We want to build a robot that disinfects rooms with UV-C light, about 200 a year, for hospital facility departments and cleaning contractors who order from our catalogue. It drives itself into empty waiting rooms and wards, lights its tubes, moves on and goes back to its dock. It carries six standard upright 30 W T8 tubes (26 mm glass, 895 mm long, G13 caps), because every caretaker can buy those. A caretaker also has to change one with hand tools while the robot stands there.

It should be at most 500 mm wide, 600 mm long and 1.55 m tall over everything, and under 85 kg. It runs on a 24 V battery, draws 325 W on average, and works two hours per charge. I want at least 35 m/min forward, ramps of 1 in 12, and door sills of 8 mm. Indoors only, IP20, wiped down daily. Someone will put a foot on the base, or a child will climb on it, so it takes 500 N there. The lamps must go out if a person turns up, driving must stop for people and furniture, and anyone must be able to stop it from either side. It charges on our existing dock: four sprung contacts, 10 N each, 65 mm apart across and 28 mm apart in height, centred 103 mm above the floor.

Build cost should stay under €9,000. We're a sheet-metal shop, so keep the work here where you can. I won't pay for injection moulds, and our deburring drum takes nothing longer than 300 mm; anything bigger gets its edges done by hand.

# The design

## What the brief fixes

- **Height.** A tube takes 895 mm of the 1,550, so base, lamp holders and head share 655 mm.
- **Energy.** Two hours at 325 W is 650 Wh. A 25.6 V, 30 Ah LiFePO4 pack holds 768 Wh.
- **Ramp.** I budget 75 kg, or 736 N. A slope of 1 in 12 takes 61 N, rolling at 3% takes 22 N, and 0.5 m/s² takes 38 N. That is 121 N, or 4.5 N m at each of two 150 mm wheels.
- **Base top.** 500 N from a foot, anywhere people can step.

## Staying upright and keeping grip

| Layout | Result |
|---|---|
| Two rigid drive wheels amidships, casters at the corners | At the foot of a 1 in 12 ramp, casters 350 mm apart lift the drive wheels 7 mm off the floor. No traction. |
| Two sprung drive wheels, four corner casters | The wheels follow the floor, and the robot turns on the spot. Chosen. |

Each drive wheel sits on a trailing arm, 95 mm behind its pivot. It swings 6° each way, which is 9.9 mm at the axle. The spring presses with about 99 N (2.67 N/mm × 37 mm). Through the lever 175/95 that is 182 N at the wheel, and the drive's own 4.1 kg brings it to about 220 N. Thrust at the floor acts 75 mm below the pivot, so driving forward adds 0.79 × thrust. Reversing takes the same share away, so sills are taken forward.

## Fitting two drives across the base

The motor is a 60 mm, 24 V, 100 W servo, 112 mm long with brake and encoder. The two motors end 52 mm apart, either side of a 36 mm web in the floor plate. With the reducer between motor and wheel, each wheel would move out by about 36 mm, and the robot would be 520 mm wide. So a 25:1 planetary hub reducer goes inside the wheel.

- **Torque:** 0.32 × 25 × 0.9 = 7.2 N m, rated 7, against 4.5 needed. Peak is 18.
- **Speed:** 40 m/min is 85 rpm at the wheel and 2,120 of the motor's 3,000 rpm.
- **Bearings:** the wheel's mid-plane lies 37 mm from the motor flange, between hub bearings at 31 and 42 mm.

A whole drive stands on two 8 mm bars under the floor plate. Pins aim it, and once its three leads are freed, it drops out after five screws.

## Six tubes round one column

| Arrangement | Result |
|---|---|
| Six bays at 60° | Even light, but six sets of walls, reflectors and end pieces |
| Pairs front and rear, one tube each side | Four bays and two identical half shells. Chosen; each side has one tube where front and rear have two. |

The tubes stand 100 to 104 mm from the axis inside a 250 mm column, so the glass stays within its outline. An aluminium extrusion forms the cable core, the bay walls, the lands for the shells and the screw ports. A folded column would need several welded sheets with the same features. One die and a saw cut serve the cost aim better.

The column's foot bolts to an 8 mm plate on four pillars. Under the dome, each tube stands 18 mm proud of the head plate. The caretaker removes four dome screws and two holder screws, then lifts the tube out. Its lower end clears the plate when its top is about 2.2 m up.

## A base that opens where it is serviced

A welded frame carries battery, inverter and motor drivers low down. Above it, a middle plate is both the floor of the scanner slot and the shelf for contactors, computer and safety controller. The ballasts lie just under the deck. Once the seal round the column is pulled out, four screws free the deck. Four free the rear door, behind which the 9 kg battery slides out when its clamp is off.

The deck alone would flex under a foot. A 3 mm aluminium plate bonded beneath it rests on fifteen posts.

## People, furniture and lamps

- **Forward:** a 270° scanner in a slot, a floor sensor and a depth camera. From 40 m/min, braking at 1.5 m/s² takes 148 mm, and reaction adds to that. The protective field reaches 400 mm.
- **Backward:** only ultrasonic sensors and a safety edge, so reversing is held to 6 m/min. A stop should take 7 of the edge's 12 mm.
- **Lamps:** eight thermal sensors under the dome form two rings. Either ring opens both lamp contactors, and the trip latches.
- **Stop buttons:** one in each side. Side rails stand 5 mm further out, so a wall meets the rail first.

## Made mostly on our own floor

| Pieces | Material | Process |
|---|---|---|
| Floor plate, bulkheads, tray, middle and top plates | S235, 5 to 8 mm | Laser, bend; lower frame welded |
| Skirts, belt, brow, door | DC01, 1.5 mm | Laser, bend or roll, powder coat |
| Column shells, reflectors | 5052, 2 and 1 mm | Laser; curved ones rolled |
| Spine | 6063-T6 | Extrude, saw, drill |
| Foot, head and deck plates | 6061, 8, 6 and 3 mm | Laser |
| Deck, dome | ASA, 3 and 2.4 mm | Thermoform |
| Swing arms, pivot blocks | 6061 | Mill |
| Pivot pins | C45 | Turn, harden, grind |
| Side rails, contact panel | Acetal | Mill |
| Treads | Natural rubber | Mould onto turned rims |

Thermoforming needs one raised tool per shape and no injection mould. It asks for draft, so the deck's sides lean in by 3°. Sheets over 300 mm are too long for the drum, so they are brushed flat, before bending and rolling, to break their edges by 0.3 mm. That goes for the inner ones too, such as top plate, front shelf and deck plate: as the laser leaves them, they would cut the hands that build and service the robot. Lapping covers stand 1 mm apart on spacers, and slots in the outer ones take up bending error.

Bought in: motors, reducers, casters, battery, inverter, ballasts, drivers, sensors, safety controller and lamp holders.

## Leads that move and leads that must not

Only the motor leads flex as the robot drives. They hang 9 mm below their glands, then rise to a clamp under the battery tray, so the slack covers the arm's swing. Lamp leads run down the spine and leave as one loom, with one keyed plug per ballast. Mains leads are held clear on cleats. The fan lead and the earth strap are looped so that the door can come away.

## Order of building

1. Weld and coat the frame; fit the casters.
2. Fit the bench-built drives while the frame lies on its back.
3. Add the low electrics, then the middle plate with its units, then the top plate.
4. Bolt on the spine; add reflectors, shells and trims.
5. Slide in computer and controller, then fit covers, front shelf, ballasts and deck.
6. Fit head, tubes and dome; battery and door come last.

## Check against the brief

| Target | Verdict |
|---|---|
| Six T8 tubes | Met |
| Tube change with hand tools | Met; needs about 2.2 m of headroom |
| 500 × 600 × 1,550 mm | Met as drawn: 447 over the rails, 540 over the safety edges, 1,390 high; the feet against tipping would take 556 in width when it stands |
| Under 85 kg | 75 kg estimated; to be weighed |
| 24 V | Met |
| 325 W average | To be tested |
| Two hours | To be tested with the 325 W: it parks at 10% charge, so a new pack gives 0.9 × 768/325 = 2.1 h; falls below two hours under 94% battery health. To last until 80%, the pack must grow to 650/(0.9 × 0.8) = 903 Wh, or 36 Ah, in the same case, as its bay has 4 mm to spare at most; whether one is sold must be checked |
| 35 m/min | Met: 40 |
| Ramp 1 in 12 | Met by calculation: 4.5 of 7 N m, 7 of 9.9 mm travel |
| 8 mm sill | To be tested: the sill's edge lies 34 mm ahead of the axle, nearer the pivot, so it bears 220 × 95/61 = 340 N; starting up it takes 340 N × 34 mm = 11.6 N m, of 18 peak |
| 500 N on the base | To be tested: about 130 MPa estimated in the deck plate, which yields at about 240 |
| IP20 | Missed: the floor sensor's open window in the slot, 84 × 36 mm, admits a 12.5 mm ball, and so do the gaps beside the motors in the floor, about 45 mm wide. The drop sensors' windows, 12 mm wide, are too narrow for that ball. A collar that leaves the lens free must close the floor sensor's window, and covers on the drives' bars the floor gaps; to be tested, also for the floor sensor's sight, the drop sensors' sight through their narrow windows and the arms' swing |
| Daily wiping | To be tested; the bay ends' webs beside the tube holes are the thin spot |
| Lamps out for people, driving stops | To be tested |
| Stop from either side | Missed for anyone who cannot stoop: the buttons sit only 264 mm above the floor. A second pair must go on the column, 0.6 to 1.7 m up as ISO 13850 asks, between the bays and out of the lamps' light. About 42 mm is free there for a 38 mm switch, so the way for its lead must be worked out, and also how the deck, whose hole clears the column by 4 mm, is to be lifted past heads that stand out 16 mm |
| Existing dock | Pads match the 65 × 28 pattern at 103 mm; pressing on four contacts of 10 N takes 40 N × 0.075 m / 2 = 1.5 of each wheel's 7 N m; to be tested whether the contacts reach them past the safety edge, which stands 15 mm out below |
| €9,000 | Not costed: bought units, material and shop hours, brushing included, must be priced before release; sheet covers, two formed plastic parts and the single extrusion serve it |
| 200 a year, no injection moulds | Met by the processes chosen |

Trade-offs that are all still open:

- **Tipping.** A narrow, tall robot tips under a sideways push of about 70 N at the dome. This is an estimate still to be tested. Feet must swing out whenever it stops, but within the 500 mm width they withstand at most 736 × 250/1,390 = 132 N, short of the 147 N, a fifth of its weight, that IEC 61010-1 puts on tall equipment. That takes a reach of at least 1,390/5 = 278 mm on every side, so the buyer must first settle whether the limit binds a standing robot. Casters fill the corners, so room for the feet must be found, and the push tested.
- **Sensors.** The laser scanner, the floor sensor and the person sensors are smaller than units I can count on buying. Larger ones will need new seats, and the floor sensor perhaps another place, as it has only 37 mm of height between slot and shelf. Units on sale must be chosen before release, as lamps and driving depend on them.
- **Boards.** The controller and head boards are drawn bare; their circuits, among them the head board's relays that put the lamps out, must be designed and checked before ordering.
- **Hand work.** Brushing the large sheets is bench labour that no estimate covers yet.

The model that follows does not yet show these changes. The swing-out feet, higher stop buttons, obtainable sensors, board circuits, sensor collar and floor covers hold up its release, and so does the pricing. Whether the larger battery does too depends on how worn a pack must still give two hours, which the buyer has yet to say.

design.py (build123d, millimetres) builds the pieces and their assembly, and ends with product, the parts list, where each made piece names the folder of its shop programs. Its other words: bodies: what moves as one, the first standing still; joins: how the copies of a body hold; joints: a tree, each at 0 in the pose drawn; stops: copies that meet at the end of a range; couples: gears, screws, belts and cables; rolls: how it runs on the floor; springs: their two ends; cables: drawn only; order: each copy with the way it comes from, and how far; show: about six seconds of the product at work; along: threaded on before the wire is fixed; yearly: how many are made in a year; spec: the ratings, loads, sizes and flows of such a product; drives: what moves each axis; unit: two parts of one bought reducer or screw. Part 1 of 5:

FILE: design.py
"""UV-C disinfection robot: a two-wheeled carrier with a column of six germicidal tubes. It drives toward -y; its left is +x."""

import functools
import re
from math import acos, asin, cos, degrees, pi, radians, sin, sqrt, tan

from build123d import *


# ---------------------------------------------------------------- Outside of the base (heights above the floor)
BODY_W, BODY_L, CORNER_R = 410, 510, 100
SIDE_X, END_Y = BODY_W / 2, BODY_L / 2
SKIN = 1.5  # sheet of the covers
EDGE_BREAK, SMALL_HOLE = 0.3, 25  # sheets too large to tumble are brushed, which breaks their cut edges; round holes under this size stay square
SLIP = 0.3  # round a piece that is fitted into another
LAP_GAP, LAP_SPACER, LAP_SLOT = 1, (12, 5.5), 8  # covers that lap stand apart on a spacer at each screw, and the outer ones have slots
OUTER, INNER = SKIN + LAP_GAP, -SKIN - LAP_GAP  # from the belt's face: the front skirt; the rear skirt, band and middle plate
SKIRT_TOP, BELT_HEM, REAR_SKIRT_TOP = 139, 99, 112
SLOT_Z0, SLOT_Z1, SLOT_END_Y = 241, 283, 4
CHEEK_Z = 224
LAP = 14  # covers overlap by this much
DECK_Z0, DECK_Z1, DECK_EDGE_R, DECK_WALL = 317, 365, 18, 3
DECK_DRAFT = 3  # the deck's sides lean in, to leave the forming tool
DECK_PLATE_T, DECK_PLATE_INSET = 3, 20  # a plate under the deck's flat top bears a foot or a climbing child
COVER_TOP = DECK_Z0 - 0.5
EDGE_Z, EDGE_H, EDGE_D = 48, 14, 15  # safety edge: it switches after 3, and gives 12
RAIL_Y0, RAIL_Y1, RAIL_H, RAIL_T, RAIL_CHAMFER = -130, 75, 20, 16, 3  # the rails stand out beyond the stop buttons
RAIL_SCREW_YS, RAIL_CORNER, RAIL_BORE, RAIL_SEAT = (-105, 55), 5, 9, 6
RAIL_Z = EDGE_Z + RAIL_H / 2
STRIP_Z, STRIP_H, STRIP_T, STRIP_Y = 81, 10, 2.5, 54  # light strip round the rear
LENS_TOP_W, LENS_FOOT_W, LENS_H = 164, 136, 13
LENS_T, LENS_LAP, FRONT_NOTCH = 3, 8, (202, 6)  # the lens is bonded behind the belt
STOP_Y, STOP_Z, STOP_HOLE = 26, 264, 22.3  # hole to IEC 60947-5-1
PAD_W, PAD_H, PAD_T, PAD_PITCH, PAD_ROWS, PAD_Z = 55, 21, 2, 65, 28, 103
PANEL_W, PANEL_H, PANEL_T, PAD_SEAT, PANEL_SCREW_X = 168, 62, 6, 1.2, 74  # the pads lie just behind the face of the skirt
PAD_POCKET, PAD_WINDOW, PANEL_CORNER = (PAD_W + 0.4, PAD_H + 0.4, 3.2), (128, 55, 5), 6
PAD_HOLE, STUD_HEAD = 3.96, 6.4
CAMERA_WINDOW, CAMERA_WINDOW_Z = (60, 18), 303
# Side views (y, z) of the covers' cut edges
SKIRT_SLANT = [(-52, SKIRT_TOP), (43, 66)]
BELT_TAIL = [(25, BELT_HEM), (72, 62)]
BELT_NOTCH = [(-36, SLOT_Z0), (-14, CHEEK_Z), (83, CHEEK_Z), (122, COVER_TOP)]

# ---------------------------------------------------------------- Column
HEIGHT, COLUMN_R, SHELL_T = 1390, 125, 2
SEAM_Z, SHELL_GAP, DOME_WALL, DECK_HOLE_R = 1255, 0.8, 2.4, COLUMN_R + 4  # the deck lifts off past the trims
SEAL_LAP, SEAL_T, SEAL_SQUEEZE = 3, 1.2, 0.4  # white strip between deck and column
BAY_Z0, BAY_Z1, BAY_ANGLE, BAY_CORNER = 430, 1220, 34, 35
SIDE_BAY_Z0, SIDE_BAY_ANGLE = 424, 11
TRIM_Z0, TRIM_Z1, TRIM_ANGLE, TRIM_T, TRIM_BEVEL = 638, 1011, 43, 1.5, 12
TUBE_D, TUBE_L, TUBE_PINS = 26, 894.6, 12.7  # T8 30 W with G13 caps, IEC 60081
TUBE_OUT, TUBE_PITCH = 100, 54
TUBE_HOLE, LINER_HOLE, LINER_BORE, LINER_FLANGE = 31, 32, 29, (35, 1.5)  # they pass the largest T8 glass, 28 across
TUBE_PROUD = 18  # a tube stands so far above the head plate, for the fingers
TUBES = [(s * TUBE_PITCH / 2, e * TUBE_OUT) for e in (-1, 1) for s in (-1, 1)] + [(s * TUBE_OUT, 0) for s in (-1, 1)]
CORE, CORE_FACE, CORE_SIDE, SPINE_WALL = 82, 45, 24, 3  # the spine's hollow core
WING_ANGLE = 32
BORE_R = COLUMN_R - SHELL_T
SPINE_PORTS = [(sx * 62, sy * 50) for sx in (-1, 1) for sy in (-1, 1)]
FOOT_T, FOOT_PCD, FOOT_HOLE, COLUMN_DOWEL_X, COLUMN_DOWEL_FITS = 8, 200, 60, 55, (5.98, 6.3)
HEAD_T, HEAD_R, HEAD_HOLE = 6, 124, 44
HOLDER_D, HOLDER_FOOT, HOLDER_CUP, HOLDER_SCREW, HOLDER_EAR_H, HOLDER_EARS = 30, 24, 12, 8, 5, [(-16, -16), (16, -16)]
CUP_BORE, CUP_MOUTH, PIN_SLOT, PIN_FUNNEL = 26.4, 29, (2.9, 8), (18, 4)  # for a G13 cap of 25.8 with pins of 2.67, IEC 60061
REFLECTOR_T, REFLECTOR_END, TROUGH_R, TROUGH_BACK, TROUGH_LIP = 1, 11, 12, 18, (22.3, 120.8)
SILL_T, SILL_TAB, SILL_TONGUE = 2, 10, 90  # the tongue runs past both tube holes, whose webs carry the rolled corners
CAP_FOOT, CAP_HORN, CAP_CORNER = 68, 8, 14
CAP_TAB, CAP_SCREW = 6, (18, 90)
BRACKET_ANGLE, BRACKET_T, BRACKET_W, BRACKET_SCREWS, DOME_SCREW_H = 25, 3, 12, [(90, 0), (101, 0)], 13
EYE, EYE_R, EYE_SCREWS, EYE_APART = (14, 16, 12), 111, [(-15, -4), (-15, 4)], 15  # person sensors, in pairs so many degrees apart
EYE_NOSE, EYE_LENS, EYE_DIP = 10, 5, 30  # a sensor's nose stands just out of the dark seam, so that it sees down along the column
ANTENNA_AT = (0, 62)

# ---------------------------------------------------------------- Frame
FLOOR_Z, PLATE_T, FRAME_T, FLOOR_INSET = 44, 6, 5, 6
FLOOR_TOP = FLOOR_Z + PLATE_T
SKIRT_Z0 = FLOOR_Z + SKIN
BULKHEAD_X, BULKHEAD_FOOT, BULKHEAD_ARCH, BULKHEAD_FLANGE = 86, 128, 42, (-62, 120, 26)
BULKHEAD_OUT = BULKHEAD_X + FRAME_T
DRIVE_OPENING = [(18, -37), (BULKHEAD_OUT, -37), (BULKHEAD_OUT, -114), (157, -114), (157, -78), (SIDE_X, -78),  # a whole drive drops out through it
                 (SIDE_X, 79), (156, 79), (156, 108), (BULKHEAD_OUT, 108), (BULKHEAD_OUT, 37), (18, 37)]
TENON_W, FOOT_TENON_Y, TRAY_TENON_YS = 30, 78, (-75, 130)
TRAY_Z, TRAY_Y0, TRAY_Y1, TRAY_LIP, CLAMP_SCREW = 128, -114, 170, 30, (75, 111)
LEAD_GATE, CLAMP_TOP = 128, 23  # the motors' leads pass between the lugs of the tray and the legs of the clamp
MID_Z = SLOT_Z0 - FRAME_T
MID_SCREWS = [(s * 104, y) for s in (-1, 1) for y in (-50, 30, 90)]
PILLAR_D, PILLAR_H, PILLAR_THREAD = 20, 73, 18
PILLARS = [(s * 130, y) for s in (-1, 1) for y in (-38, 85)]
TOP_Z, TOP_T = SLOT_Z0 + PILLAR_H, 8
# Band and belt lift off over the top plate; fuses and safety relay stand free behind it
TOP_HALF = [(54, -138), (146, -46), (146, -5), (161, -5), (161, 21), (146, 21), (146, 102), (72, 102), (60, 123), (14, 123), (8, 146)]
LIFTING_EYES = [(s * 148, 8) for s in (-1, 1)]  # under the deck, in line with the centre of mass; each ring turns clear of the column
TOP_POSTS = [(s * x, y) for x, y in ((116, 88), (138, -16)) for s in (-1, 1)] + [(0, 138)]  # the deck's posts on the top plate,
FRONT_POSTS = [(s * x, y) for x, y in ((85, -118), (138, -169.5), (80, -204.5)) for s in (-1, 1)]  # on the front shelf,
REAR_POSTS = [(s * x, y) for x, y in ((172, 185), (100, 228)) for s in (-1, 1)]  # and on the middle plate
DECK_SCREWS, STUD_L = FRONT_POSTS[:2] + TOP_POSTS[:2], 5
POST_TOP = DECK_Z1 - DECK_WALL - DECK_PLATE_T
FOOT_Z = TOP_Z + TOP_T
SPINE_Z = FOOT_Z + FOOT_T
HEAD_TOP = SEAM_Z + HEAD_T
HOLDER_H = HEAD_TOP + TUBE_PROUD - TUBE_L - SPINE_Z
SHELF_T, SHELF_BEND, SHELF_HALF, SHELF_SCREWS = 6, 9, [(92, -240), (192, -140), (192, -46)], [(s * x, y) for x, y in ((42, -130), (128, -57)) for s in (-1, 1)]
SHELF_TOP = FOOT_Z + SHELF_T
SIDE_WAY, SIDE_WAY_AT, REAR_WAY, REAR_WAY_Y = (40, 50), (172, 107), (130, 22), 216  # cable ways through the middle plate
WALL_APEX_Y, WALL_TAB_AT = -160, 138
SKIRT_SCREW_IN, SKIRT_TAB_W, SKIRT_TAB_Y = 15, 44, 130
BELT_SCREW_Z, BELT_SCREW_Y = SKIRT_TOP - LAP / 2, -110
DOOR_W, DOOR_GAP, DOOR_SCREW_X, DOOR_SCREW_ZS = 208, 172, 95, (105.5, 265)
DOOR_TOP, DOOR_EAR_TOP, CONTROLS_Y = 250, 276, END_Y + INNER  # the controls stand above the door, on a flange of the middle plate

# ---------------------------------------------------------------- Running gear
WHEEL_D, WHEEL_W, TRACK, RIM_D = 150, 35, 350, 126
GROOVES, GROOVE, TREAD_BAND = 24, (4, 2), 4  # staggered grooves catch the lip of a sill; the band between the two rows runs smoothly
GUARD_X, GUARD_W, GUARD_HALF, GUARD_FOOT, GUARD_SCREW = 177, 40, [(42, 168), (84, 118)], 112, (186, 102)  # the arch over a wheel: (y, z)
AXLE_Z = WHEEL_D / 2
ARM_X, ARM_T, ARM_BOSS, ARM_W, PIVOT_Y, SWING = 138, 12, 46, 34, -95, 6  # the arms trail: driving presses the wheels down, and braking cannot jack the body up
WHEEL_IN = TRACK / 2 - WHEEL_W / 2 - ARM_X  # from the motor's flange to the wheel's inner face
RATIO = 25
MOTOR_W, MOTOR_L, MOTOR_CAP, MOTOR_PILOT, MOTOR_PCD, MOTOR_FLANGE = 60, 62, 50, 50, 70, 8  # 60 mm servo flange
REDUCER_PCD, HUB_D, HUB_PCD, RIM_RECESS, RIM_SEAT, RIM_WEB = 76, 92, 104, 116, 7.5, 6
BLOCK_L, BLOCK_W, BLOCK_H, BLOCK_HOLES, BUSH_D, BUSH_L, BUSH_FLANGE = 34, 32, 48, (18, 20), 16, 12, 2
BLOCK_THREAD, BLOCK_DOWEL, LEAD_IN, END_PLAY = 14, (4.98, 8), 0.3, 0.4
BLOCK_DOWEL_PITCH, CARRIER_SLIP, FLOOR_SLIP = 24, 5.02, 5.05  # the dowels slip into reamed holes, and aim a drive within 0.1 degrees
DIAMOND_D, DIAMOND_LAND, DIAMOND_WAIST, DIAMOND_HEAD, DIAMOND_SHANK = 4.98, 1, 4, 5, 7  # the second pin of a pair has a diamond head, 5 f7, which takes up the scatter of their distance
BLOCK_X = ARM_X - BUSH_FLANGE - BLOCK_L / 2 - END_PLAY / 2
CARRIER_T, CARRIER_W, CARRIER_X0, PIVOT_CARRIER_X1, SPRING_CARRIER_X1 = 8, 40, 52, 180, 124  # bars under the floor plate, which a drive stands on
SPRING_CARRIER_HOLES, SPRING_CARRIER_DOWELS = [(70, -9), (70, 9)], [(60, 0)]
PIVOT_CARRIER_HOLES, PIVOT_CARRIER_DOWELS = [*SPRING_CARRIER_HOLES, (170, 0)], [*SPRING_CARRIER_DOWELS, (165, -11)]
CARRIER_Z = FLOOR_Z - CARRIER_T
PIN_D, PIN_SEAT, PIN_HEAD, CLIP_D, CLIP_T = 12, 14, 18, 9, 1.1  # groove to DIN 6799
PIN_FIT, PIN_GROOVE = 0.04, CLIP_T + 0.05
PIN_RUN = BLOCK_L + 2 * BUSH_FLANGE + END_PLAY
SPRING_X, SPRING_Y, SHOE_Z, SHOE_W, SHOE_SCREW, SHOE_SLOT = 110, 80, 95, 40, 9, (23, 16)
SPRING_WIRE, SPRING_D, SPRING_COILS, SPRING_L, SPRING_FREE = 2.5, 24, 15, 75, 112
SLEEVE_D, SLEEVE_WALL, SLEEVE_L, BUFFER_H = 14, 2.5, 70, 26.5
GUIDE_D, GUIDE_BORE, GUIDE_HEAD = 18, 8.5, (26, 6)
GUIDE_L = SHOE_Z + SPRING_L - FLOOR_Z - SLEEVE_L
CASTER_X, CASTER_Y, CASTER_D, CASTER_W, CASTER_H, CASTER_TRAIL, CASTER_HOLES = 130, 175, 63, 22, 85, 22, 45
CUP_D, CUP_WALL = 114.3, 3
CASTERS = [(sx * CASTER_X, sy * CASTER_Y) for sy in (-1, 1) for sx in (1, -1)]

# ---------------------------------------------------------------- Electrics
# A unit's sockets: name -> (mouth, the way it faces), about the middle of the unit's underside.
X, Y, Z, NX, NY, NZ = (1, 0, 0), (0, 1, 0), (0, 0, 1), (-1, 0, 0), (0, -1, 0), (0, 0, -1)
BATTERY, BATTERY_PAD_T = (168, 280, 105), 6  # the clamp squeezes the pad to 4
BATTERY_AT = (0, TRAY_Y1 - BATTERY[1] / 2, TRAY_Z)
BATTERY_SOCKETS = {"plus": ((10, 146, 72), Y), "minus": ((35, 146, 72), Y), "data": ((-20, 146, 72), Y)}
GRIP, GRIP_BAR, GRIP_Z = (104, 32, 12), 9, 45
INVERTER, INVERTER_AT, INVERTER_HOLES = (104, 160, 58), (0, -125, FLOOR_TOP), (84, 130)
INVERTER_SOCKETS = {"in": ((30, -60, 64), Z), "out": ((-30, -60, 64), Z), "enable": ((0, -60, 64), Z)}
DRIVER, DRIVER_HOLES = (60, 110, 32), (0, 90)
DRIVERS = [(s * 35, 175, FLOOR_TOP) for s in (1, -1)]
DRIVER_SOCKETS = {**{name: ((x, 20, 38), Z) for name, x in zip("abc", (-20, 0, 20))},  # all on top, behind the door
                  **{name: ((x, 44, 38), Z) for name, x in zip(["CAN", "speed", "control", "release", "supply"], (-23, -11.5, 0, 11.5, 23))}}
MOTOR_GLANDS, MOTOR_LEAD_Z = {"power": ((0, 36, -70), Y), "brake": ((0, 36, -85), Y), "encoder": ((0, 36, -102), Y)}, 112
MOTOR_LEAD_RUN, MOTOR_LEAD_SAG = 36, 9  # so far behind its gland a lead hangs so much lower: its slack lets the arm droop onto the buffer
BALLAST, BALLAST_YS, BALLAST_HOLES, FOOT_SHEET = (140, 30, 26), (-152, -187, -222), 160, 2
BALLAST_SOCKETS = {"in": ((-76, 0, 19), NX), "on": ((-76, 0, 8), NX)}
LAMP_SOCKET = (6, 8, 18)  # at a ballast's other end, for the one keyed plug of its two tubes
DROP, DROP_HOLES, DROP_ALONG = (28, 20, 12), 12, 30  # a drop sensor lies so far down the leg of its bracket
DROP_ANGLE, DROP_OUT, DROP_DIP, DROP_WINDOW = 65, 35, 45, (22, 12)  # one in each corner, which looks outward and down
DROP_BRACKET_T, DROP_FOOT, DROP_FOOT_HOLES = 3, 25, [(-11, 0), (-19, 0)]
DROP_SOCKETS = {"lead": ((-6, 13, 6), Y)}
FLOOR_SENSOR, FLOOR_SENSOR_AT, FLOOR_WINDOW = (28, 50, 14), (60, -170), (84, 38)  # on a fifth drop bracket: it looks ahead and down through the slot, for what lies low
FLOOR_SENSOR_SOCKETS = {"lead": ((-6, -26, 7), NY)}
CAMERA, CAMERA_AT, CAMERA_TILT, CAMERA_HOLES = (60, 17, 12), (0, -235.5, 295), 25, 70  # in the brow, looking ahead and up
CAMERA_SOCKETS = {"lead": ((-31, 0, 8), NX)}
SCANNER_Y, SCANNER, SCANNER_Z, SCANNER_HEAD, SCANNER_HOLES = -200, (60, 60, 40), 194, 50, 44
LEVELLERS = [(-42, -22), (-42, 22), (42, 0)]
SCANNER_SOCKETS = {"supply": ((-13, 0, -8), NZ), "field": ((0, 0, -8), NZ), "data": ((13, 0, -8), NZ)}
STATUS_LAMP, STATUS_HOLES = (130, 12, 12), 142
STATUS_AT = (0, -END_Y + FRONT_NOTCH[1] + STATUS_LAMP[1] / 2, MID_Z)
STATUS_SOCKETS = {"lead": ((-55, 0, -15), NZ)}
CARRY_T = 6  # computer and controller ride on trays, whose screws stand clear of the top plate
COMPUTER, COMPUTER_AT, COMPUTER_HOLES = (120, 90, 46), (0, -85, SLOT_Z0 + CARRY_T), (132, 44)
COMPUTER_TRAY_HALF, COMPUTER_TRAY_WINDOW = [(17, -138), (17, -152), (31, -152), (72, -114), (72, -56)], (100, 36)
COMPUTER_TRAY_SCREWS = [(s * 24, -146) for s in (-1, 1)]
COMPUTER_SOCKETS = {"supply": ((-20, 50, 14), Y), "scanner": ((-35, 50, 29), Y), "serial": ((-50, 50, 34), Y), "antenna": ((45, 50, 34), Y), "camera": ((-65, 0, 34), NX)}
DIN_Y, DIN_L, DIN_SCREW_X, DIN_H = 160, 352, 170, 7.5  # top-hat rail 35 x 7.5, EN 60715
DIN_ROW = [("End stop", 8), ("Distribution block", 18), ("Safety relay", 67.5), ("Converter", 32), ("Contactor", 18), ("Contactor", 18), ("Main fuse", 18), ("Fuse block", 70),
           ("Contactor", 18), ("Contactor", 18), ("Leakage breaker", 18), ("Earth block", 15), ("End stop", 8)]
DIN_XS = [sum(w for _, w in DIN_ROW[:k]) + width / 2 - sum(w for _, w in DIN_ROW) / 2 for k, (_, width) in enumerate(DIN_ROW)]
# Length across the rail, height, and the heights of the wire entries
DIN_SIZES = {name: (80, 56, (19, 34)) for name, _ in DIN_ROW} | {"End stop": (48, 34, ()), "Converter": (99, 90, (19, 34)), "Safety relay": (99, 90, (22, 38, 54))}
DIN_ENTRY = (6, 4)  # diameter and depth
ROW_WAYS, WAY_PITCH, WAY_H = 12, 5, 10  # the safety relay has six rows of ways
SAFETY_PLUGS = {  # (face: -1 front, 1 rear; tier): each lead's plug, from +x on, and its number of cores
    (-1, 0): {"front edge": 2, "field": 4, "stop 2": 4}, (-1, 1): {"stop 1": 4, "floor": 6},
    (-1, 2): {"lamp coil 1": 2, "lamp coil 2": 2, "lamp mirrors": 2, "board": 3, "supply": 2},
    (1, 0): {"driver 1": 5, "driver 2": 5, "rear edge": 2}, (1, 1): {"reset": 2, "speed 1": 4, "speed 2": 4}, (1, 2): {"drive coil": 2, "drive mirror": 2, "head": 7}}
BOARD_T, STANDOFF_H, PLUG_H = 1.6, 10, 7
BOARD, BOARD_AT, BOARD_HOLES = (100, 120), (-88, 23.5), (90, 110)
BOARD_TRAY_TONGUE, BOARD_TRAY_WINDOW, BOARD_TRAY_SCREWS = (44, 26), (70, 84), [(s * 15, -80) for s in (-1, 1)]
BOARD_PLUGS = {  # where each socket stands on the controller; each kind of circuit has a socket that no other kind fits
    **{name: (-45, y) for name, y in zip(["sonar 1", "sonar 2", "sonar 3", "sonar 4", "drop 3", "drop 4"], range(-40, 50, 15))},
    **{name: (45, y) for name, y in zip(["computer", "CAN 1", "CAN 2", "battery", "safety"], (-42, -27, -14, 2, 21))},
    **{name: (x, 55) for name, x in zip(["supply", "inverter", "charge coil", "fan", "speaker"], range(-30, 45, 15))},
    **{name: (x, -55) for name, x in zip(["status", "strip", "drop 1", "drop 2", "dock"], range(-30, 45, 15))}}
HEAD_BOARD, HEAD_BOARD_HOLES, HEAD_STANDOFF_H = (100, 80), (90, 70), 50
HEAD_PLUGS = {"safety": (0, -34), **{f"person {k}": p for k, p in enumerate([(45, 20), (30, 35), (-30, 35), (-45, 20), (-45, -20), (-30, -35), (30, -35), (45, -20)], 1)}}
MID_EARTH_AT, FOOT_EARTH_AT, FLOOR_EARTH_AT, HEAD_EARTH_AT = (120, 55), (-45, 30), (-35, 241), (-66, 12)
BELT_STUD, BAND_STUD, DOOR_STUD = (146, 295), (70, 300), (70, 145)  # the covers' earth studs: (y, z) on the left side, (x, z) on the door
BELT_STRAP_AT, BAND_STRAP_AT, DOOR_STRAP_AT = (188, 163), (165, 50), (35, 241)  # their straps end on the middle and floor plates
DUCT, DUCT_AT = (150, 40, 40), (-30, 206)  # on each bulkhead, over the drive: (y, z)
CLEAT_L, CLEAT_WALL, CLEAT_EAR = 10, 2, 10
CLEAT_SIZES = {  # a cleat's bores (place across, diameter), and how far they stand off the face that it is screwed to
    "Mains cleat": ([(0, 5)], 19), "Feed cleat": ([(0, 5), (8, 3.5), (14, 3.5)], 19), "Pair cleat": ([(0, 3.5), (6, 3.5)], 10), "Loom cleat": ([(0, 16)], 13), "Loom ring": ([(0, 28)], 16),
    "Motor cleat": ([(-20, 4), (0, 3), (20, 6)], TRAY_Z - FRAME_T - MOTOR_LEAD_Z)}
MAINS_LIFT, PAIR_LIFT, LOOM_LIFT = (CLEAT_SIZES[name][1] for name in ("Mains cleat", "Pair cleat", "Loom cleat"))
MOTOR_CLEAT_Y, MOTOR_CLEAT_HOLES = 145, 20
FEED_Y, FEED_Z = 96, MID_Z - MAINS_LIFT  # the inverter's three leads run along the tray's front wall, through the left duct, and out to the side way
MAINS_X, MAINS_YS, MAINS_END_X = 158, (-15, -131), -115  # the ballasts' feed rises beside the top plate, and crosses the shelf in front of the column
LOOM_X, LOOM_LANE, LOOM_SLANT = 178, 3.5, 25  # the twelve lamp leads run as one loom, three by four, which rises further out
SENSOR_LOOM_AT = (-85, -80)
FAN, FAN_T, FAN_HOLES, GUARD_T, FILTER_T, FAN_AT = 80, 25, 71.5, 2, 5, (-40, 180)  # on the service door, blowing inward: (x, z)
FAN_SOCKETS = {"lead": ((FAN / 2 + 4, 0, -FAN_T / 2), X)}
SPEAKER_AT, SPEAKER_D, SPEAKER_HOLES, SPEAKER_EAR = (-48, -226), 40, 50, 5  # face down on the floor plate
ISOLATOR_AT, ISOLATOR_HOLES = (62, 280), 36  # on the flange with the controls: (x, z)
ISOLATOR_SOCKETS = {"in": ((-11, -25, -18), NY), "out": ((11, -25, -18), NY)}
BUTTONS, CHARGE_SOCKET_AT, BUTTON_D = [(-66, 298), (-66, 270)], (0, 270), 16  # reset, brake release
SONAR_Z, SONAR_X, SONAR_D, SONAR_HOLE, SONAR_ANGLE = 296, 24, 16, 20, 55
STRIP_LEADS = {"front edge": ((80, -END_Y - OUTER, EDGE_Z + EDGE_H / 2), Y), "rear edge": ((75, END_Y + INNER, EDGE_Z + EDGE_H / 2), NY),
               "strip": ((-75, END_Y + INNER, STRIP_Z + STRIP_H / 2), NY)}  # where the strips' leads pass the skirts
SKIRT_LEAD_HOLE = 7
STOP_DEPTH, BUTTON_DEPTH, SONAR_DEPTH, SPEAKER_DEPTH, ANTENNA_STEM, LUG_BARREL = 38, 20, 18, 18, HEAD_T + 7, (10, 0, 12)

# ---------------------------------------------------------------- Fasteners
CLEAR = {3: 3.4, 4: 4.5, 5: 5.5, 6: 6.6, 8: 9}
PITCH = {3: 0.5, 4: 0.7, 5: 0.8, 6: 1, 8: 1.25}
SOCKET_HEAD = {3: 5.5, 4: 7, 5: 8.5, 6: 10, 8: 13}
KEY = {3: 2.5, 4: 3, 5: 4, 6: 5, 8: 6}
BUTTON_HEAD = {3: (5.7, 1.65), 4: (7.6, 2.2), 6: (10.5, 3.3)}
FLANGE = {3: (6.9, 0.7), 4: (9.4, 0.8)}  # ISO 7380-2
SUNK_HEAD = 2.24  # x d, ISO 10642
CLINCH_HOLE, CLINCH_D, NUT_H = 5.4, 7.9, 3.2  # M4
RUBBER_GRIP, GROMMET_GRIP = 0.025, 0.3  # a rubber part is tighter than its seat by this share, a grommet by this much at least
UP, DOWN = (Align.CENTER, Align.CENTER, Align.MIN), (Align.CENTER, Align.CENTER, Align.MAX)


def at(point, axis=Z, x_dir=None):
    """The place at a point, with its z along axis."""
    return Plane(origin=point, x_dir=x_dir, z_dir=axis).location


def grid(w, l, about=(0, 0)):
    """The corners of a hole pattern w x l; two holes if one size is 0."""
    return sorted({(about[0] + sx * w / 2, about[1] + sy * l / 2) for sx in (-1, 1) for sy in (-1, 1)})


def ring(d, count, start=0):
    return [(d / 2 * cos(radians(start + 360 * k / count)), d / 2 * sin(radians(start + 360 * k / count))) for k in range(count)]


def rim_point(radius, angle):
    """On a circle about the column's axis, so many degrees from +y toward +x."""
    return radius * sin(radians(angle)), radius * cos(radians(angle))


def from_above(points, z):
    return [Pos(x, y, z) for x, y in points]


def from_below(points, z):
    return [at((x, y, z), NZ, X) for x, y in points]


def sunk(places, depth):
    """The same places, further along the way that a screw goes in."""
    return [place * Pos(0, 0, -depth) for place in places]


def behind(places, depth):
    """The far end of each screw's hole, facing the other way: where its nut stands."""
    return [place * Rot(180, 0, 0) for place in sunk(places, depth)]


# ---------------------------------------------------------------- Places
SIDES = (1, -1)  # left, right
DRIVES = [at((s * ARM_X, 0, AXLE_Z), (s, 0, 0), (0, 0, -s)) for s in SIDES]  # on the motor's flange, z toward the wheel
SHOES = [Pos(s * ARM_X, SPRING_Y, AXLE_Z) * Rot(0, 0, 90 - 90 * s) for s in SIDES]
SPRINGS = [(s * SPRING_X, SPRING_Y) for s in SIDES]
BLOCKS = [(s * BLOCK_X, PIVOT_Y) for s in SIDES]
BLOCK_SCREWS = [p for block in BLOCKS for p in grid(*BLOCK_HOLES, block)]
BLOCK_DOWELS, BLOCK_DIAMONDS = ([(s * (BLOCK_X + end * BLOCK_DOWEL_PITCH / 2), PIVOT_Y) for s in SIDES] for end in (-1, 1))
PIVOT_CARRIERS, SPRING_CARRIERS = ([Pos(0, y, CARRIER_Z) * Rot(0, 0, 90 - 90 * s) for s in SIDES] for y in (PIVOT_Y, SPRING_Y))
CARRIER_SCREWS = [(s * x, at_y + y) for s in SIDES for at_y, points in ((PIVOT_Y, PIVOT_CARRIER_HOLES), (SPRING_Y, SPRING_CARRIER_HOLES)) for x, y in points]
CARRIER_DOWELS = [(s * x, at_y + s * y) for s in SIDES for at_y in (PIVOT_Y, SPRING_Y) for x, y in SPRING_CARRIER_DOWELS]
CARRIER_SPAN = Vector(PIVOT_CARRIER_DOWELS[1]) - Vector(PIVOT_CARRIER_DOWELS[0])  # from the round pin to the diamond pin
CARRIER_DIAMONDS = [bar * at((*PIVOT_CARRIER_DOWELS[1], CARRIER_T), Z, CARRIER_SPAN) for bar in PIVOT_CARRIERS]
GUARD_SCREWS = grid(2 * GUARD_SCREW[0], 2 * GUARD_SCREW[1])
FLOOR_UNIT_SCREWS = grid(*INVERTER_HOLES, INVERTER_AT) + [p for driver in DRIVERS for p in grid(*DRIVER_HOLES, driver)]
SPEAKER_SCREWS = grid(SPEAKER_HOLES, 0, SPEAKER_AT)
# In the corners front left, front right, rear left and rear right, with x outward: under the front shelf, and under the middle plate
CORNER_AXES = [at((s * (SIDE_X - CORNER_R), e * (END_Y - CORNER_R), z), Z, (s * cos(radians(DROP_ANGLE)), e * sin(radians(DROP_ANGLE)), 0)) for e, z in ((-1, FOOT_Z), (1, MID_Z)) for s in SIDES]
DROP_BRACKETS = [corner * Pos(DROP_OUT, 0, 0) for corner in CORNER_AXES] + [at((*FLOOR_SENSOR_AT, FOOT_Z), Z, NY)]
DROP_SEAT = Pos(0, 0, -DROP_BRACKET_T / 2) * Rot(0, DROP_DIP, 0) * Pos(DROP_ALONG, 0, DROP_BRACKET_T / 2)  # x along the beam
*DROPS, FLOOR_SENSOR_SEAT = (bracket * DROP_SEAT for bracket in DROP_BRACKETS)
DROP_LENS = (Pos(DROP_OUT, 0, 0) * DROP_SEAT * Pos(DROP[0] / 2, 0, DROP[2] / 2)).position
DROP_SCREWS = [bracket * DROP_SEAT * place for bracket in DROP_BRACKETS for place in from_below(grid(0, DROP_HOLES), -DROP_BRACKET_T)]
DROP_FOOT_SCREWS = [bracket * place for bracket in DROP_BRACKETS for place in from_below(DROP_FOOT_HOLES, -DROP_BRACKET_T)]
CAMERA_SEAT = Pos(CAMERA_AT) * Rot(90 - CAMERA_TILT, 0, 0)
CAMERA_SCREWS = [CAMERA_SEAT * place for place in from_above(grid(CAMERA_HOLES, 0), FOOT_SHEET)]
COMPUTER_SCREWS = grid(*COMPUTER_HOLES, COMPUTER_AT)
BOARD_TRAY = Pos(*BOARD_AT, SLOT_Z0) * Rot(0, 0, -90)
BOARD_PLACE = BOARD_TRAY * Pos(0, 0, CARRY_T + STANDOFF_H)
TRAY_SCREWS = from_above(COMPUTER_TRAY_SCREWS, SLOT_Z0 + CARRY_T) + [BOARD_TRAY * place for place in from_above(BOARD_TRAY_SCREWS, CARRY_T)]
DIN_SCREWS = grid(2 * DIN_SCREW_X, 0, (0, DIN_Y))
LEVELLING_SCREWS = [(x, y + SCANNER_Y) for x, y in LEVELLERS]
BALLASTS = [Pos(0, y, SHELF_TOP) for y in BALLAST_YS]
BALLAST_SCREWS = [ballast * Pos(x, y, FOOT_SHEET) for ballast in BALLASTS for x, y in grid(BALLAST_HOLES, 0)]
CLAMP_SCREWS = [at((s * CLAMP_SCREW[0], TRAY_Y1 + FRAME_T, CLAMP_SCREW[1]), Y) for s in SIDES]
FRONT_FACE, SKIRT_X = -END_Y - OUTER, SIDE_X + OUTER
BELT_SCREWS = [at((s * DOOR_SCREW_X, FRONT_FACE, BELT_SCREW_Z), NY) for s in SIDES] + [at((s * SKIRT_X, BELT_SCREW_Y, BELT_SCREW_Z), (s, 0, 0)) for s in SIDES]
RAILS = [at((s * SKIRT_X, (RAIL_Y0 + RAIL_Y1) / 2, RAIL_Z), (s, 0, 0), Y) for s in SIDES]
FRONT_RAIL_SCREWS, REAR_RAIL_SCREWS = ([at((s * (SKIRT_X + RAIL_SEAT), y, RAIL_Z), (s, 0, 0)) for s in SIDES] for y in RAIL_SCREW_YS)
PANEL = at((0, FRONT_FACE + SKIN + PANEL_T, PAD_Z), NY, X)
PANEL_SCREWS = [PANEL * Pos(x, y, PANEL_T + SKIN) for x, y in grid(2 * PANEL_SCREW_X, PAD_ROWS)]
PADS = [PANEL * Pos(x, y, PANEL_T - PAD_SEAT) for x, y in grid(PAD_PITCH, PAD_ROWS)]
PAD_LUGS = [at((x, PANEL.position.Y + NUT_H, PAD_Z + z), Y, (1 if x > 0 else -1, 0, 0)) for x, z in grid(PAD_PITCH, PAD_ROWS)]
LOW_DOOR_SCREWS, HIGH_DOOR_SCREWS = ([at((s * DOOR_SCREW_X, END_Y + SKIN, z), Y) for s in SIDES] for z in DOOR_SCREW_ZS)
STOPS = [at((s * (SIDE_X + INNER), STOP_Y, STOP_Z), (s, 0, 0), Y) for s in SIDES]
WALL_END_X = SIDE_X + INNER - SKIN
WALL_KNEE_X = WALL_END_X - (SLOT_END_Y - WALL_APEX_Y)  # the slot wall runs back at 45 degrees, along the edge of the scanner's field
WALL_TABS = [at((0, WALL_APEX_Y, SLOT_Z0), Z, Y)] + [at((s * (WALL_KNEE_X + WALL_TAB_AT), WALL_APEX_Y + WALL_TAB_AT, SLOT_Z0), Z, (-s, 1, 0)) for s in SIDES]
WALL_SCREWS = [tab * Pos(11, 0, SKIN) for tab in WALL_TABS]
COLUMN_BOLTS = ring(FOOT_PCD, 6, 30)
COLUMN_DOWELS = grid(2 * COLUMN_DOWEL_X, 0)
HALVES = [Rot(0, 0, 180), Rot(0, 0, 0)]  # front, rear
TRIM_MID = (BAY_ANGLE + TRIM_ANGLE) / 2
TRIM_ANGLES = [half + s * TRIM_MID for half in (180, 0) for s in SIDES]
TRIM_SCREW_ZS = (TRIM_Z0 + 30, (TRIM_Z0 + TRIM_Z1) / 2, TRIM_Z1 - 30)
SHELL_SCREW_Z = SPINE_Z + 15
REFLECTOR_ZS = (BAY_Z0 + 30, (BAY_Z0 + BAY_Z1) / 2, BAY_Z1 - 30)
REFLECTOR_SCREWS = [(angle, z) for angle in (180, 0, 90, 270) for z in REFLECTOR_ZS]
SIDE_BAYS = [Rot(0, 0, -90 * s) for s in SIDES]
LOWER_CAPS = [bay * Pos(0, 0, SIDE_BAY_Z0) for bay in SIDE_BAYS]
LOWER_CAP_SCREWS = [at((s * CAP_SCREW[0], CORE + SKIN, -CAP_FOOT - CAP_TAB), Y) for s in SIDES]
UPPER_CAP_SCREWS = [bay * at((s * CAP_SCREW[0], CAP_SCREW[1], SEAM_Z - SKIN), NZ) for bay in SIDE_BAYS for s in SIDES]
BAY_ENDS = [half * end for half in HALVES for end in (Pos(0, 0, BAY_Z0 + SILL_T + SLIP), Pos(0, 0, BAY_Z1 - SILL_T - SLIP) * Rot(0, 180, 0))]
BAY_END_SCREW = at((0, CORE + SILL_T, -SILL_TAB), Y)
LEAD_Z, LEAD_HOLE = SPINE_Z + 11, 13  # a lead's plug, 7 across, passes the grommet
LOWER_HOLDER_GLANDS, UPPER_HOLDER_SOCKETS = {"lead": ((0, -HOLDER_FOOT / 2 - 2, LEAD_Z - SPINE_Z), NY)}, {"lead": ((0, -14, TUBE_PROUD + 8), NY)}
EYE_SOCKETS = {"lead": ((-EYE[0] / 2 - 3, 0, 7), NX)}
BRACKETS = [Pos(0, 0, HEAD_TOP) * Rot(0, 0, angle) for angle in (BRACKET_ANGLE, 180 - BRACKET_ANGLE, 180 + BRACKET_ANGLE, -BRACKET_ANGLE)]
DOME_Z = HEIGHT - COLUMN_R  # centre of the half sphere
DOME_SCREW = at((sqrt(COLUMN_R**2 - (HEAD_TOP + DOME_SCREW_H - DOME_Z) ** 2), 0, DOME_SCREW_H), (COLUMN_R, 0, HEAD_TOP + DOME_SCREW_H - DOME_Z))
EYES = [Rot(0, 0, angle + s * EYE_APART / 2) * Pos(EYE_R, 0, HEAD_TOP) for angle in range(45, 360, 90) for s in (-1, 1)]  # odd and even ones are two rings, each seeing all round
LAMPS = [Pos(x, y, 0) * Rot(0, 0, (180 if y < 0 else 0) if y else (-90 if x > 0 else 90)) for x, y in TUBES]  # y points away from the spine


def radial(radius, angle, z):
    return at((*rim_point(radius, angle), z), (*rim_point(1, angle), 0))


def on_door(point, out=0):
    """On the service door's inner face, with z outward and y down."""
    return at((point[0], END_Y + out, point[1]), Y, X)


def on_controls(point, out=0):
    """On the outer face of the middle plate's flange."""
    return on_door(point, INNER + out)


CORNER_SONARS = [Pos(s * (SIDE_X - CORNER_R), END_Y - CORNER_R) * at((s * CORNER_R * cos(radians(SONAR_ANGLE)), CORNER_R * sin(radians(SONAR_ANGLE)), SONAR_Z),
                                                                      (s * cos(radians(SONAR_ANGLE)), sin(radians(SONAR_ANGLE)), 0), NZ) for s in SIDES]
REAR_SONARS = [at((s * SONAR_X, CONTROLS_Y, SONAR_Z), Y, NZ) for s in SIDES]
FAN_SCREWS = [on_door(p, SKIN) for p in grid(FAN_HOLES, FAN_HOLES, FAN_AT)]
ISOLATOR_SCREWS = [on_controls(p) for p in grid(ISOLATOR_HOLES, 0, ISOLATOR_AT)]
PANEL_PARTS = [on_controls(p) for p in BUTTONS + [CHARGE_SOCKET_AT]]


def skirt_tabs(end):
    """Where a skirt's three tabs turn under the floor plate (end: -1 front, 1 rear); x points inward."""
    return [at((0, end * END_Y, FLOOR_Z), Z, (0, -end, 0))] + [at((s * SIDE_X, end * SKIRT_TAB_Y, FLOOR_Z), Z, (-s, 0, 0)) for s in SIDES]


SKIRT_SCREWS = [tab * Pos(SKIRT_SCREW_IN, 0, -SKIN) * Rot(180, 0, 0) for end in (-1, 1) for tab in skirt_tabs(end)]


def xy(places):
    return [(place.position.X, place.position.Y) for place in places]


HOLDER_SCREWS = xy(lamp * Pos(s * HOLDER_SCREW, 0) for lamp in LAMPS for s in SIDES)
# On the inner faces of belt, band and door
EARTH_STUDS = [at((SIDE_X - SKIN, *BELT_STUD), NX, NZ), at((SIDE_X + INNER - SKIN, *BAND_STUD), NX, NZ), at((DOOR_STUD[0], END_Y, DOOR_STUD[1]), NY, NZ)]


def din_columns(width):
    count = max(2, int(width / 7.5))
    return [(k - (count - 1) / 2) * width / count for k in range(count)]


def safety_sockets():
    """name -> (the middle of a socket's floor, the way it faces), about the safety relay's underside"""
    depth, _, tiers = DIN_SIZES["Safety relay"]
    return {name: (((ROW_WAYS / 2 - sum(list(row.values())[:k]) - cores / 2) * WAY_PITCH, face * (depth / 2 - DIN_ENTRY[1]), tiers[tier]), (0, face, 0))
            for (face, tier), row in SAFETY_PLUGS.items() for k, (name, cores) in enumerate(row.items())}


def cleat_screw(name):
    """On a cleat's ear, beside its first bore."""
    return Pos(0, -CLEAT_SIZES[name][0][0][1] / 2 - CLEAT_WALL - CLEAT_EAR / 2, FOOT_SHEET)


TRAY_FACE, LAMP_OUT_X = TRAY_Y0 - FRAME_T, DIN_XS[8] + din_columns(DIN_ROW[8][1])[0]
CLEATS = [  # what it is screwed to, its kind, and its place, with x along the leads
    ("tray", "Mains cleat", at((INVERTER_SOCKETS["out"][0][0], TRAY_FACE, 183), NY, Z)), ("tray", "Feed cleat", at((65, TRAY_FACE, FEED_Z), NY, NX)),
    ("middle", "Feed cleat", at((145, FEED_Y, MID_Z), NZ, NX)), ("middle", "Pair cleat", at((115, FEED_Y + CLEAT_SIZES["Feed cleat"][0][1][0], SLOT_Z0), Z, X)),
    *[("middle", "Mains cleat", at((LAMP_OUT_X, y, SLOT_Z0), Z, NY)) for y in (75, 10)], ("middle", "Mains cleat", at((125, MAINS_YS[0], SLOT_Z0), Z, NX)),
    ("top", "Loom cleat", at((125, 0, TOP_Z), NZ, X)), ("top", "Loom cleat", at((*SENSOR_LOOM_AT, TOP_Z), NZ, Y)),
    *[("shelf", "Loom cleat", at((LOOM_X, y, SHELF_TOP), Z, NY)) for y in (-60, -110)],
    *[("shelf", "Mains cleat", at((x, y, SHELF_TOP), Z, way)) for x, y, way in ((MAINS_X, -80, NY), (65, MAINS_YS[1], NX), (-65, MAINS_YS[1], NX), (MAINS_END_X, -185, NY))],
    *[("lids", "Loom ring", at((x, y, CASTER_H + PLATE_T + FOOT_SHEET), Z, NY if x * y > 0 else Y) * cleat_screw("Loom ring").inverse()) for x, y in CASTERS]]
MOTOR_CLEATS = [at((x, MOTOR_CLEAT_Y, TRAY_Z - FRAME_T), NZ, (0, s, 0)) for s, (x, _, _) in zip(SIDES, DRIVERS)]
MOTOR_CLEAT_SCREWS = from_above([p for x, _, _ in DRIVERS for p in grid(MOTOR_CLEAT_HOLES, 0, (x, MOTOR_CLEAT_Y))], TRAY_Z)


def cleat_screws(*hosts):
    return [place * cleat_screw(name) for host, name, place in CLEATS if host in hosts or not hosts]


# ================================================================ Shared features
def plan(out):
    """The base's outline, so far outside the white belt."""
    with BuildSketch() as outline:
        RectangleRounded(BODY_W + 2 * out, BODY_L + 2 * out, CORNER_R + out)
    return outline.sketch


def cover(out, side_view, t=SKIN):
    """A sheet rolled round the base and cut to a side view."""
    with BuildPart() as sheet:
        extrude(plan(out), DECK_Z0)
        extrude(plan(out - t), DECK_Z0, mode=Mode.SUBTRACT)
        with BuildSketch(Plane.YZ):
            Polygon(*side_view, align=None)
        extrude(amount=BODY_W, both=True, mode=Mode.INTERSECT)
    return sheet.part


def folded(line, t, inside=None):
    """The section of a sheet that is folded along this middle line; the inside radius is one thickness, unless given."""
    inside = inside or t
    points = [Vector(p) for p in line]
    ways = [(b - a).normalized() for a, b in zip(points, points[1:])]
    normals = [Vector(-w.Y, w.X) for w in ways]
    mitres = [normals[0], *((a + b) / (1 + a.dot(b)) for a, b in zip(normals, normals[1:])), normals[-1]]
    right, left = ([p + m * side * t / 2 for p, m in zip(points, mitres)] for side in (-1, 1))
    with BuildSketch() as section:
        Polygon(*right, *left[::-1], align=None)
        for k in range(1, len(points) - 1):
            inner, outer = (left[k], right[k]) if ways[k - 1].cross(ways[k]).Z > 0 else (right[k], left[k])
            for corner, radius in ((inner, inside), (outer, inside + t)):
                fillet(section.vertices().sort_by_distance(corner)[0], radius)
    return section.sketch


def tab(line, width, t, inside=None):
    """A folded tab: its middle line lies in x and z, its width along y."""
    with BuildPart() as strip:
        extrude(Plane.XZ * folded(line, t, inside), width / 2, both=True)
    return strip.part


def holes(places, d, depth=10):
    with Locations(*places):
        Hole(d / 2, depth)


def slots(places, depth, size=(LAP_SLOT, CLEAR[4]), rotation=0):
    """Level slots in an upright sheet."""
    for place in places:
        way = place.z_axis.direction
        with BuildSketch(Plane(place.position, way.cross(Vector(Z)), way)) as slot:
            SlotOverall(*size, rotation=rotation)
        extrude(slot.sketch, depth, both=True, mode=Mode.SUBTRACT)


def circles(points, d):
    with Locations(*points):
        Circle(d / 2, mode=Mode.SUBTRACT)


def countersinks(places, d, depth=10):
    """For ISO 10642 heads."""
    with Locations(*places):
        CounterSinkHole(CLEAR[d] / 2, SUNK_HEAD * d / 2, depth, 90)


def break_edges(sheet, t, size, form=chamfer):
    """Breaks a sheet's cut edges on both faces. Size 0 leaves them as the laser cuts them."""
    if size:
        cuts = [face for face in sheet.faces() if 2 * face.area < t * sum(edge.length for edge in face.edges())]
        rims = {edge for face in sheet.faces() if face not in cuts for edge in face.edges()}
        form([edge for face in cuts for edge in face.edges() if edge in rims and not (edge.is_closed and edge.length < pi * SMALL_HOLE)], size)


def turned(*outline):
    """A body of revolution about z, from its (radius, z) outline."""
    with BuildPart() as body:
        with BuildSketch(Plane.XZ):
            Polygon(*outline, align=None)
        revolve(axis=Axis.Z)
    return body.part


def sleeve(outer, inner, z0, z1):
    return turned((inner / 2, z0), (outer / 2, z0), (outer / 2, z1), (inner / 2, z1))


def sector(r0, r1, a0, a1):
    """Part of a ring about the column's axis, between two angles from +y."""
    with BuildSketch() as part:
        with BuildLine():
            for radius in (r0, r1):
                ThreePointArc(*(rim_point(radius, a) for a in (a0, (a0 + a1) / 2, a1)))
            for a in (a0, a1):
                Line(rim_point(r0, a), rim_point(r1, a))
        make_face()
    return part.sketch


def toward_axis(outline, at_y):
    """An outline drawn at y = at_y, carried through the column's wall with its edges square to the wall."""
    with BuildPart() as cutter:
        loft([Plane.XZ.offset(-y) * outline.transform_geometry(Matrix([[y / at_y, 0, 0, 0], [0, 1, 0, 0], [0, 0, 1, 0]])) for y in (0.7 * at_y, 1.3 * at_y)], ruled=True)
    return cutter.part

# ================================================================ Frame
def make_floor_plate(edge=EDGE_BREAK):
    with BuildPart() as plate:
        with BuildSketch() as outline:
            add(plan(-FLOOR_INSET))
            for s in SIDES:
                Polygon(*[(s * x, y) for x, y in DRIVE_OPENING[::s]], align=None, mode=Mode.SUBTRACT)
            fillet([v for v in outline.vertices() if abs(v.Y) < BULKHEAD_FOOT], 5)
            circles(CASTERS, CUP_D - 2 * CUP_WALL)
            with Locations(*grid(2 * BULKHEAD_X + FRAME_T, 2 * FOOT_TENON_Y)):
                Rectangle(FRAME_T + 0.3, TENON_W + 0.3, mode=Mode.SUBTRACT)
            with Locations(SPEAKER_AT):
                with GridLocations(1, 2 * PLATE_T, 1, 3):
                    SlotOverall(SPEAKER_D / 2, PLATE_T, mode=Mode.SUBTRACT)
            circles(CARRIER_SCREWS, 6)
            circles(CARRIER_DOWELS + xy(CARRIER_DIAMONDS), FLOOR_SLIP)
            circles(FLOOR_UNIT_SCREWS, CLEAR[4])
            circles(xy(SKIRT_SCREWS) + GUARD_SCREWS + SPEAKER_SCREWS + [FLOOR_EARTH_AT, DOOR_STRAP_AT], 4)
        extrude(amount=PLATE_T)
        break_edges(plate, PLATE_T, edge)
    return plate.part


def make_caster_cup():
    with BuildPart() as cup:
        Cylinder(CUP_D / 2, CASTER_H - FLOOR_TOP, align=UP)
        Hole(CUP_D / 2 - CUP_WALL)
    return cup.part


def make_caster_lid():
    with BuildPart() as lid:
        with BuildSketch():
            Circle(CUP_D / 2 - 1)
            circles(grid(CASTER_HOLES, CASTER_HOLES), 6)
            circles([(0, 0)], 4)  # for a loom ring
        extrude(amount=PLATE_T)
    return lid.part


def make_left_bulkhead():
    mid, bend_z = BULKHEAD_X + FRAME_T / 2, MID_Z - 2 * FRAME_T
    y0, y1, reach = BULKHEAD_FLANGE
    with BuildPart() as bulkhead:
        with BuildSketch(Plane.YZ.offset(BULKHEAD_X)):
            Polygon((-BULKHEAD_FOOT, FLOOR_TOP), (BULKHEAD_FOOT, FLOOR_TOP), (BULKHEAD_FOOT, 97), (TRAY_Y1, 112), (TRAY_Y1, bend_z),
                    (TRAY_Y0 - FRAME_T, bend_z), (TRAY_Y0 - FRAME_T, 112), (-BULKHEAD_FOOT, 97), align=None)
            with Locations((0, FLOOR_TOP)):
                RectangleRounded(2 * BULKHEAD_ARCH, 2 * (TRAY_Z - FRAME_T - 2 - FLOOR_TOP), 12, mode=Mode.SUBTRACT)
            with Locations(*grid(2 * FOOT_TENON_Y, 0, (0, FLOOR_TOP))):
                Rectangle(TENON_W, 2 * (PLATE_T - 1))
            with Locations(*[(y, TRAY_Z - FRAME_T / 2) for y in TRAY_TENON_YS]):
                Rectangle(TENON_W + 0.3, FRAME_T + 0.3, mode=Mode.SUBTRACT)
            with Locations(*[(y, 178) for y in (-55, 25, 105)]):  # air for the battery
                RectangleRounded(56, 56, 12, mode=Mode.SUBTRACT)
        extrude(amount=FRAME_T)
        with Locations((mid, (y0 + y1) / 2, MID_Z - FRAME_T / 2)):
            add(tab([(0, -3 * FRAME_T), (0, 0), (reach - FRAME_T / 2, 0)], y1 - y0, FRAME_T))
        holes(from_above([p for p in MID_SCREWS if p[0] > 0], MID_Z), 5)
    return bulkhead.part


def make_right_bulkhead():
    with BuildPart() as bulkhead:
        add(make_left_bulkhead())
        mirror(about=Plane.YZ, mode=Mode.REPLACE)
    return bulkhead.part


def make_battery_tray(edge=EDGE_BREAK):
    half = FRAME_T / 2
    with BuildPart() as tray:
        line = [(TRAY_Y0 - half, MID_Z - 2), (TRAY_Y0 - half, TRAY_Z - half), (TRAY_Y1 - half, TRAY_Z - half), (TRAY_Y1 - half, TRAY_Z - TRAY_LIP)]
        extrude(Plane.YZ * folded(line, FRAME_T), BULKHEAD_X, both=True)
        with Locations(*[(0, y, TRAY_Z - half) for y in TRAY_TENON_YS]):
            Box(2 * BULKHEAD_OUT, TENON_W, FRAME_T)
        with BuildSketch(Plane.XY.offset(TRAY_Z)):
            with Locations((0, -25), (0, 85)):
                RectangleRounded(110, 80, 15)
            with Locations((0, TRAY_Y1)):
                RectangleRounded(LEAD_GATE, 6 * FRAME_T, 3)
        extrude(amount=-TRAY_LIP - FRAME_T, mode=Mode.SUBTRACT)
        break_edges(tray, FRAME_T, edge)
        holes(CLAMP_SCREWS, 5)
        holes(cleat_screws("tray"), 4)
        countersinks(MOTOR_CLEAT_SCREWS, 4)
    return tray.part


def make_battery_pad():
    with BuildPart() as pad:
        with BuildSketch():
            RectangleRounded(130, 80, 8)
        extrude(amount=BATTERY_PAD_T)
    return pad.part


def make_battery_clamp():
    """A bar on two legs; y points down."""
    leg, high = 9, TRAY_Z + CLAMP_TOP - CLAMP_SCREW[1]
    with BuildPart() as clamp:
        with BuildSketch():
            with Locations((0, (leg - high) / 2)):
                RectangleRounded(2 * (CLAMP_SCREW[0] + leg), high + leg, 6)
            with Locations((0, leg)):
                RectangleRounded(LEAD_GATE, 2 * (leg + TRAY_Z - FRAME_T - CLAMP_SCREW[1]), 5, mode=Mode.SUBTRACT)
            circles(grid(2 * CLAMP_SCREW[0], 0), CLEAR[5])
        extrude(amount=FRAME_T)
    return clamp.part


def make_middle_plate(edge=EDGE_BREAK):
    """The floor of the scanner slot in front, the shelf for the electrics behind; its rear flange carries the controls."""
    tab_in, down = 16, Pos(0, 0, -MID_Z)
    with BuildPart() as plate:
        with BuildSketch():
            add(plan(INNER))
            with Locations(*grid(BODY_W, 0, (0, 45))):  # room for the band's cheeks
                Rectangle(10, 200, mode=Mode.SUBTRACT)
            with Locations((0, -END_Y)):  # the belt's lens and nuts pass here
                Rectangle(FRONT_NOTCH[0], 2 * FRONT_NOTCH[1], mode=Mode.SUBTRACT)
            with Locations(*grid(BODY_W, 0, (0, BELT_SCREW_Y))):
                Rectangle(10, CLINCH_D + 6, mode=Mode.SUBTRACT)
            with Locations((0, END_Y)):
                Rectangle(DOOR_W + 2 * FRAME_T, 2 * tab_in, mode=Mode.SUBTRACT)
            with Locations(*grid(2 * SIDE_WAY_AT[0], 0, (0, SIDE_WAY_AT[1]))):
                RectangleRounded(*SIDE_WAY, 10, mode=Mode.SUBTRACT)
            with Locations((0, REAR_WAY_Y)):
                RectangleRounded(*REAR_WAY, 10, mode=Mode.SUBTRACT)
            circles([(0, SCANNER_Y)], SCANNER_HEAD + 4)
            circles(LEVELLING_SCREWS, CLEAR[4])
            circles(MID_SCREWS, CLEAR[5])
            circles(PILLARS, CLEAR[8])
            circles(xy(TRAY_SCREWS + WALL_SCREWS + cleat_screws("middle")) + DIN_SCREWS + REAR_POSTS + [MID_EARTH_AT, BELT_STRAP_AT, BAND_STRAP_AT], 4)
            circles(grid(STATUS_HOLES, 0, STATUS_AT) + xy(DROP_FOOT_SCREWS[4:8]), 3)
        extrude(amount=FRAME_T)
        with Locations(at((0, CONTROLS_Y - FRAME_T / 2, FRAME_T / 2), Z, Y)):
            add(tab([(-tab_in, 0), (0, 0), (0, COVER_TOP - MID_Z - FRAME_T / 2)], DOOR_W, FRAME_T))
        for places, d in ((HIGH_DOOR_SCREWS, 4), (ISOLATOR_SCREWS, CLEAR[4]), ([on_controls(ISOLATOR_AT)], STOP_HOLE), (PANEL_PARTS, BUTTON_D + 0.2), (REAR_SONARS, SONAR_HOLE)):
            holes([down * place for place in places], d)
        break_edges(plate, FRAME_T, edge)
    return plate.part


def make_pillar():
    radius, edge = PILLAR_D / 2, 0.5
    with BuildPart() as pillar:
        add(turned((0, 0), (radius - edge, 0), (radius, edge), (radius, PILLAR_H - edge), (radius - edge, PILLAR_H), (0, PILLAR_H)))
        for end in (Pos(0, 0, PILLAR_H), Rot(180, 0, 0)):
            holes([end], 8, PILLAR_THREAD)
            holes([end], 6.8, PILLAR_THREAD + 4)
    return pillar.part


def make_top_plate(edge=EDGE_BREAK):
    with BuildPart() as plate:
        with BuildSketch() as outline:
            Polygon(*TOP_HALF, *[(-x, y) for x, y in TOP_HALF[::-1]], align=None)
            fillet(outline.vertices(), 4)
            circles([(0, 0)], FOOT_HOLE + 10)
            circles(PILLARS + HOLDER_SCREWS, CLEAR[8])  # a key reaches the lower holders' screws
            circles(COLUMN_BOLTS + LIFTING_EYES, 8)
            circles(COLUMN_DOWELS, COLUMN_DOWEL_FITS[0])
            circles(TOP_POSTS + SHELF_SCREWS + xy(cleat_screws("top")), 4)
        extrude(amount=TOP_T)
        break_edges(plate, TOP_T, edge)
    return plate.part


def make_front_shelf(edge=EDGE_BREAK):
    """Lies on the top plate, right under the deck: the ballasts and the deck's front posts stand on it, the camera and three sensors hang under it."""
    tab_w, lean = CAMERA_HOLES + 12, tan(radians(CAMERA_TILT))
    tip = (CAMERA_SEAT * Pos(0, 2 - CAMERA[1] / 2, -SHELF_T / 2)).position
    mid = FOOT_Z + SHELF_T / 2
    knee = tip.Y + (mid - tip.Z) * lean
    with BuildPart() as shelf:
        with BuildSketch(Plane.XY.offset(FOOT_Z)) as outline:
            Polygon(*SHELF_HALF, *[(-x, y) for x, y in SHELF_HALF[::-1]], align=None)
            fillet(outline.vertices(), 6)
            Circle(COLUMN_R + 2, mode=Mode.SUBTRACT)
            with Locations((0, knee + 2 * SHELF_T)):
                Rectangle(tab_w + 2 * SHELF_T, CORNER_R, align=(Align.CENTER, Align.MAX), mode=Mode.SUBTRACT)
            circles(SHELF_SCREWS, CLEAR[4])
            circles(xy(BALLAST_SCREWS + cleat_screws("shelf")) + FRONT_POSTS, 4)
            circles(xy(DROP_FOOT_SCREWS[:4] + DROP_FOOT_SCREWS[8:]), 3)
        extrude(amount=SHELF_T)
        with Locations(Rot(0, 0, 90)):
            add(tab([(tip.Y, tip.Z), (knee, mid), (knee + 3 * SHELF_T, mid)], tab_w, SHELF_T, SHELF_BEND))
        break_edges(shelf, SHELF_T, edge)
        holes(CAMERA_SCREWS, 3)
    return shelf.part
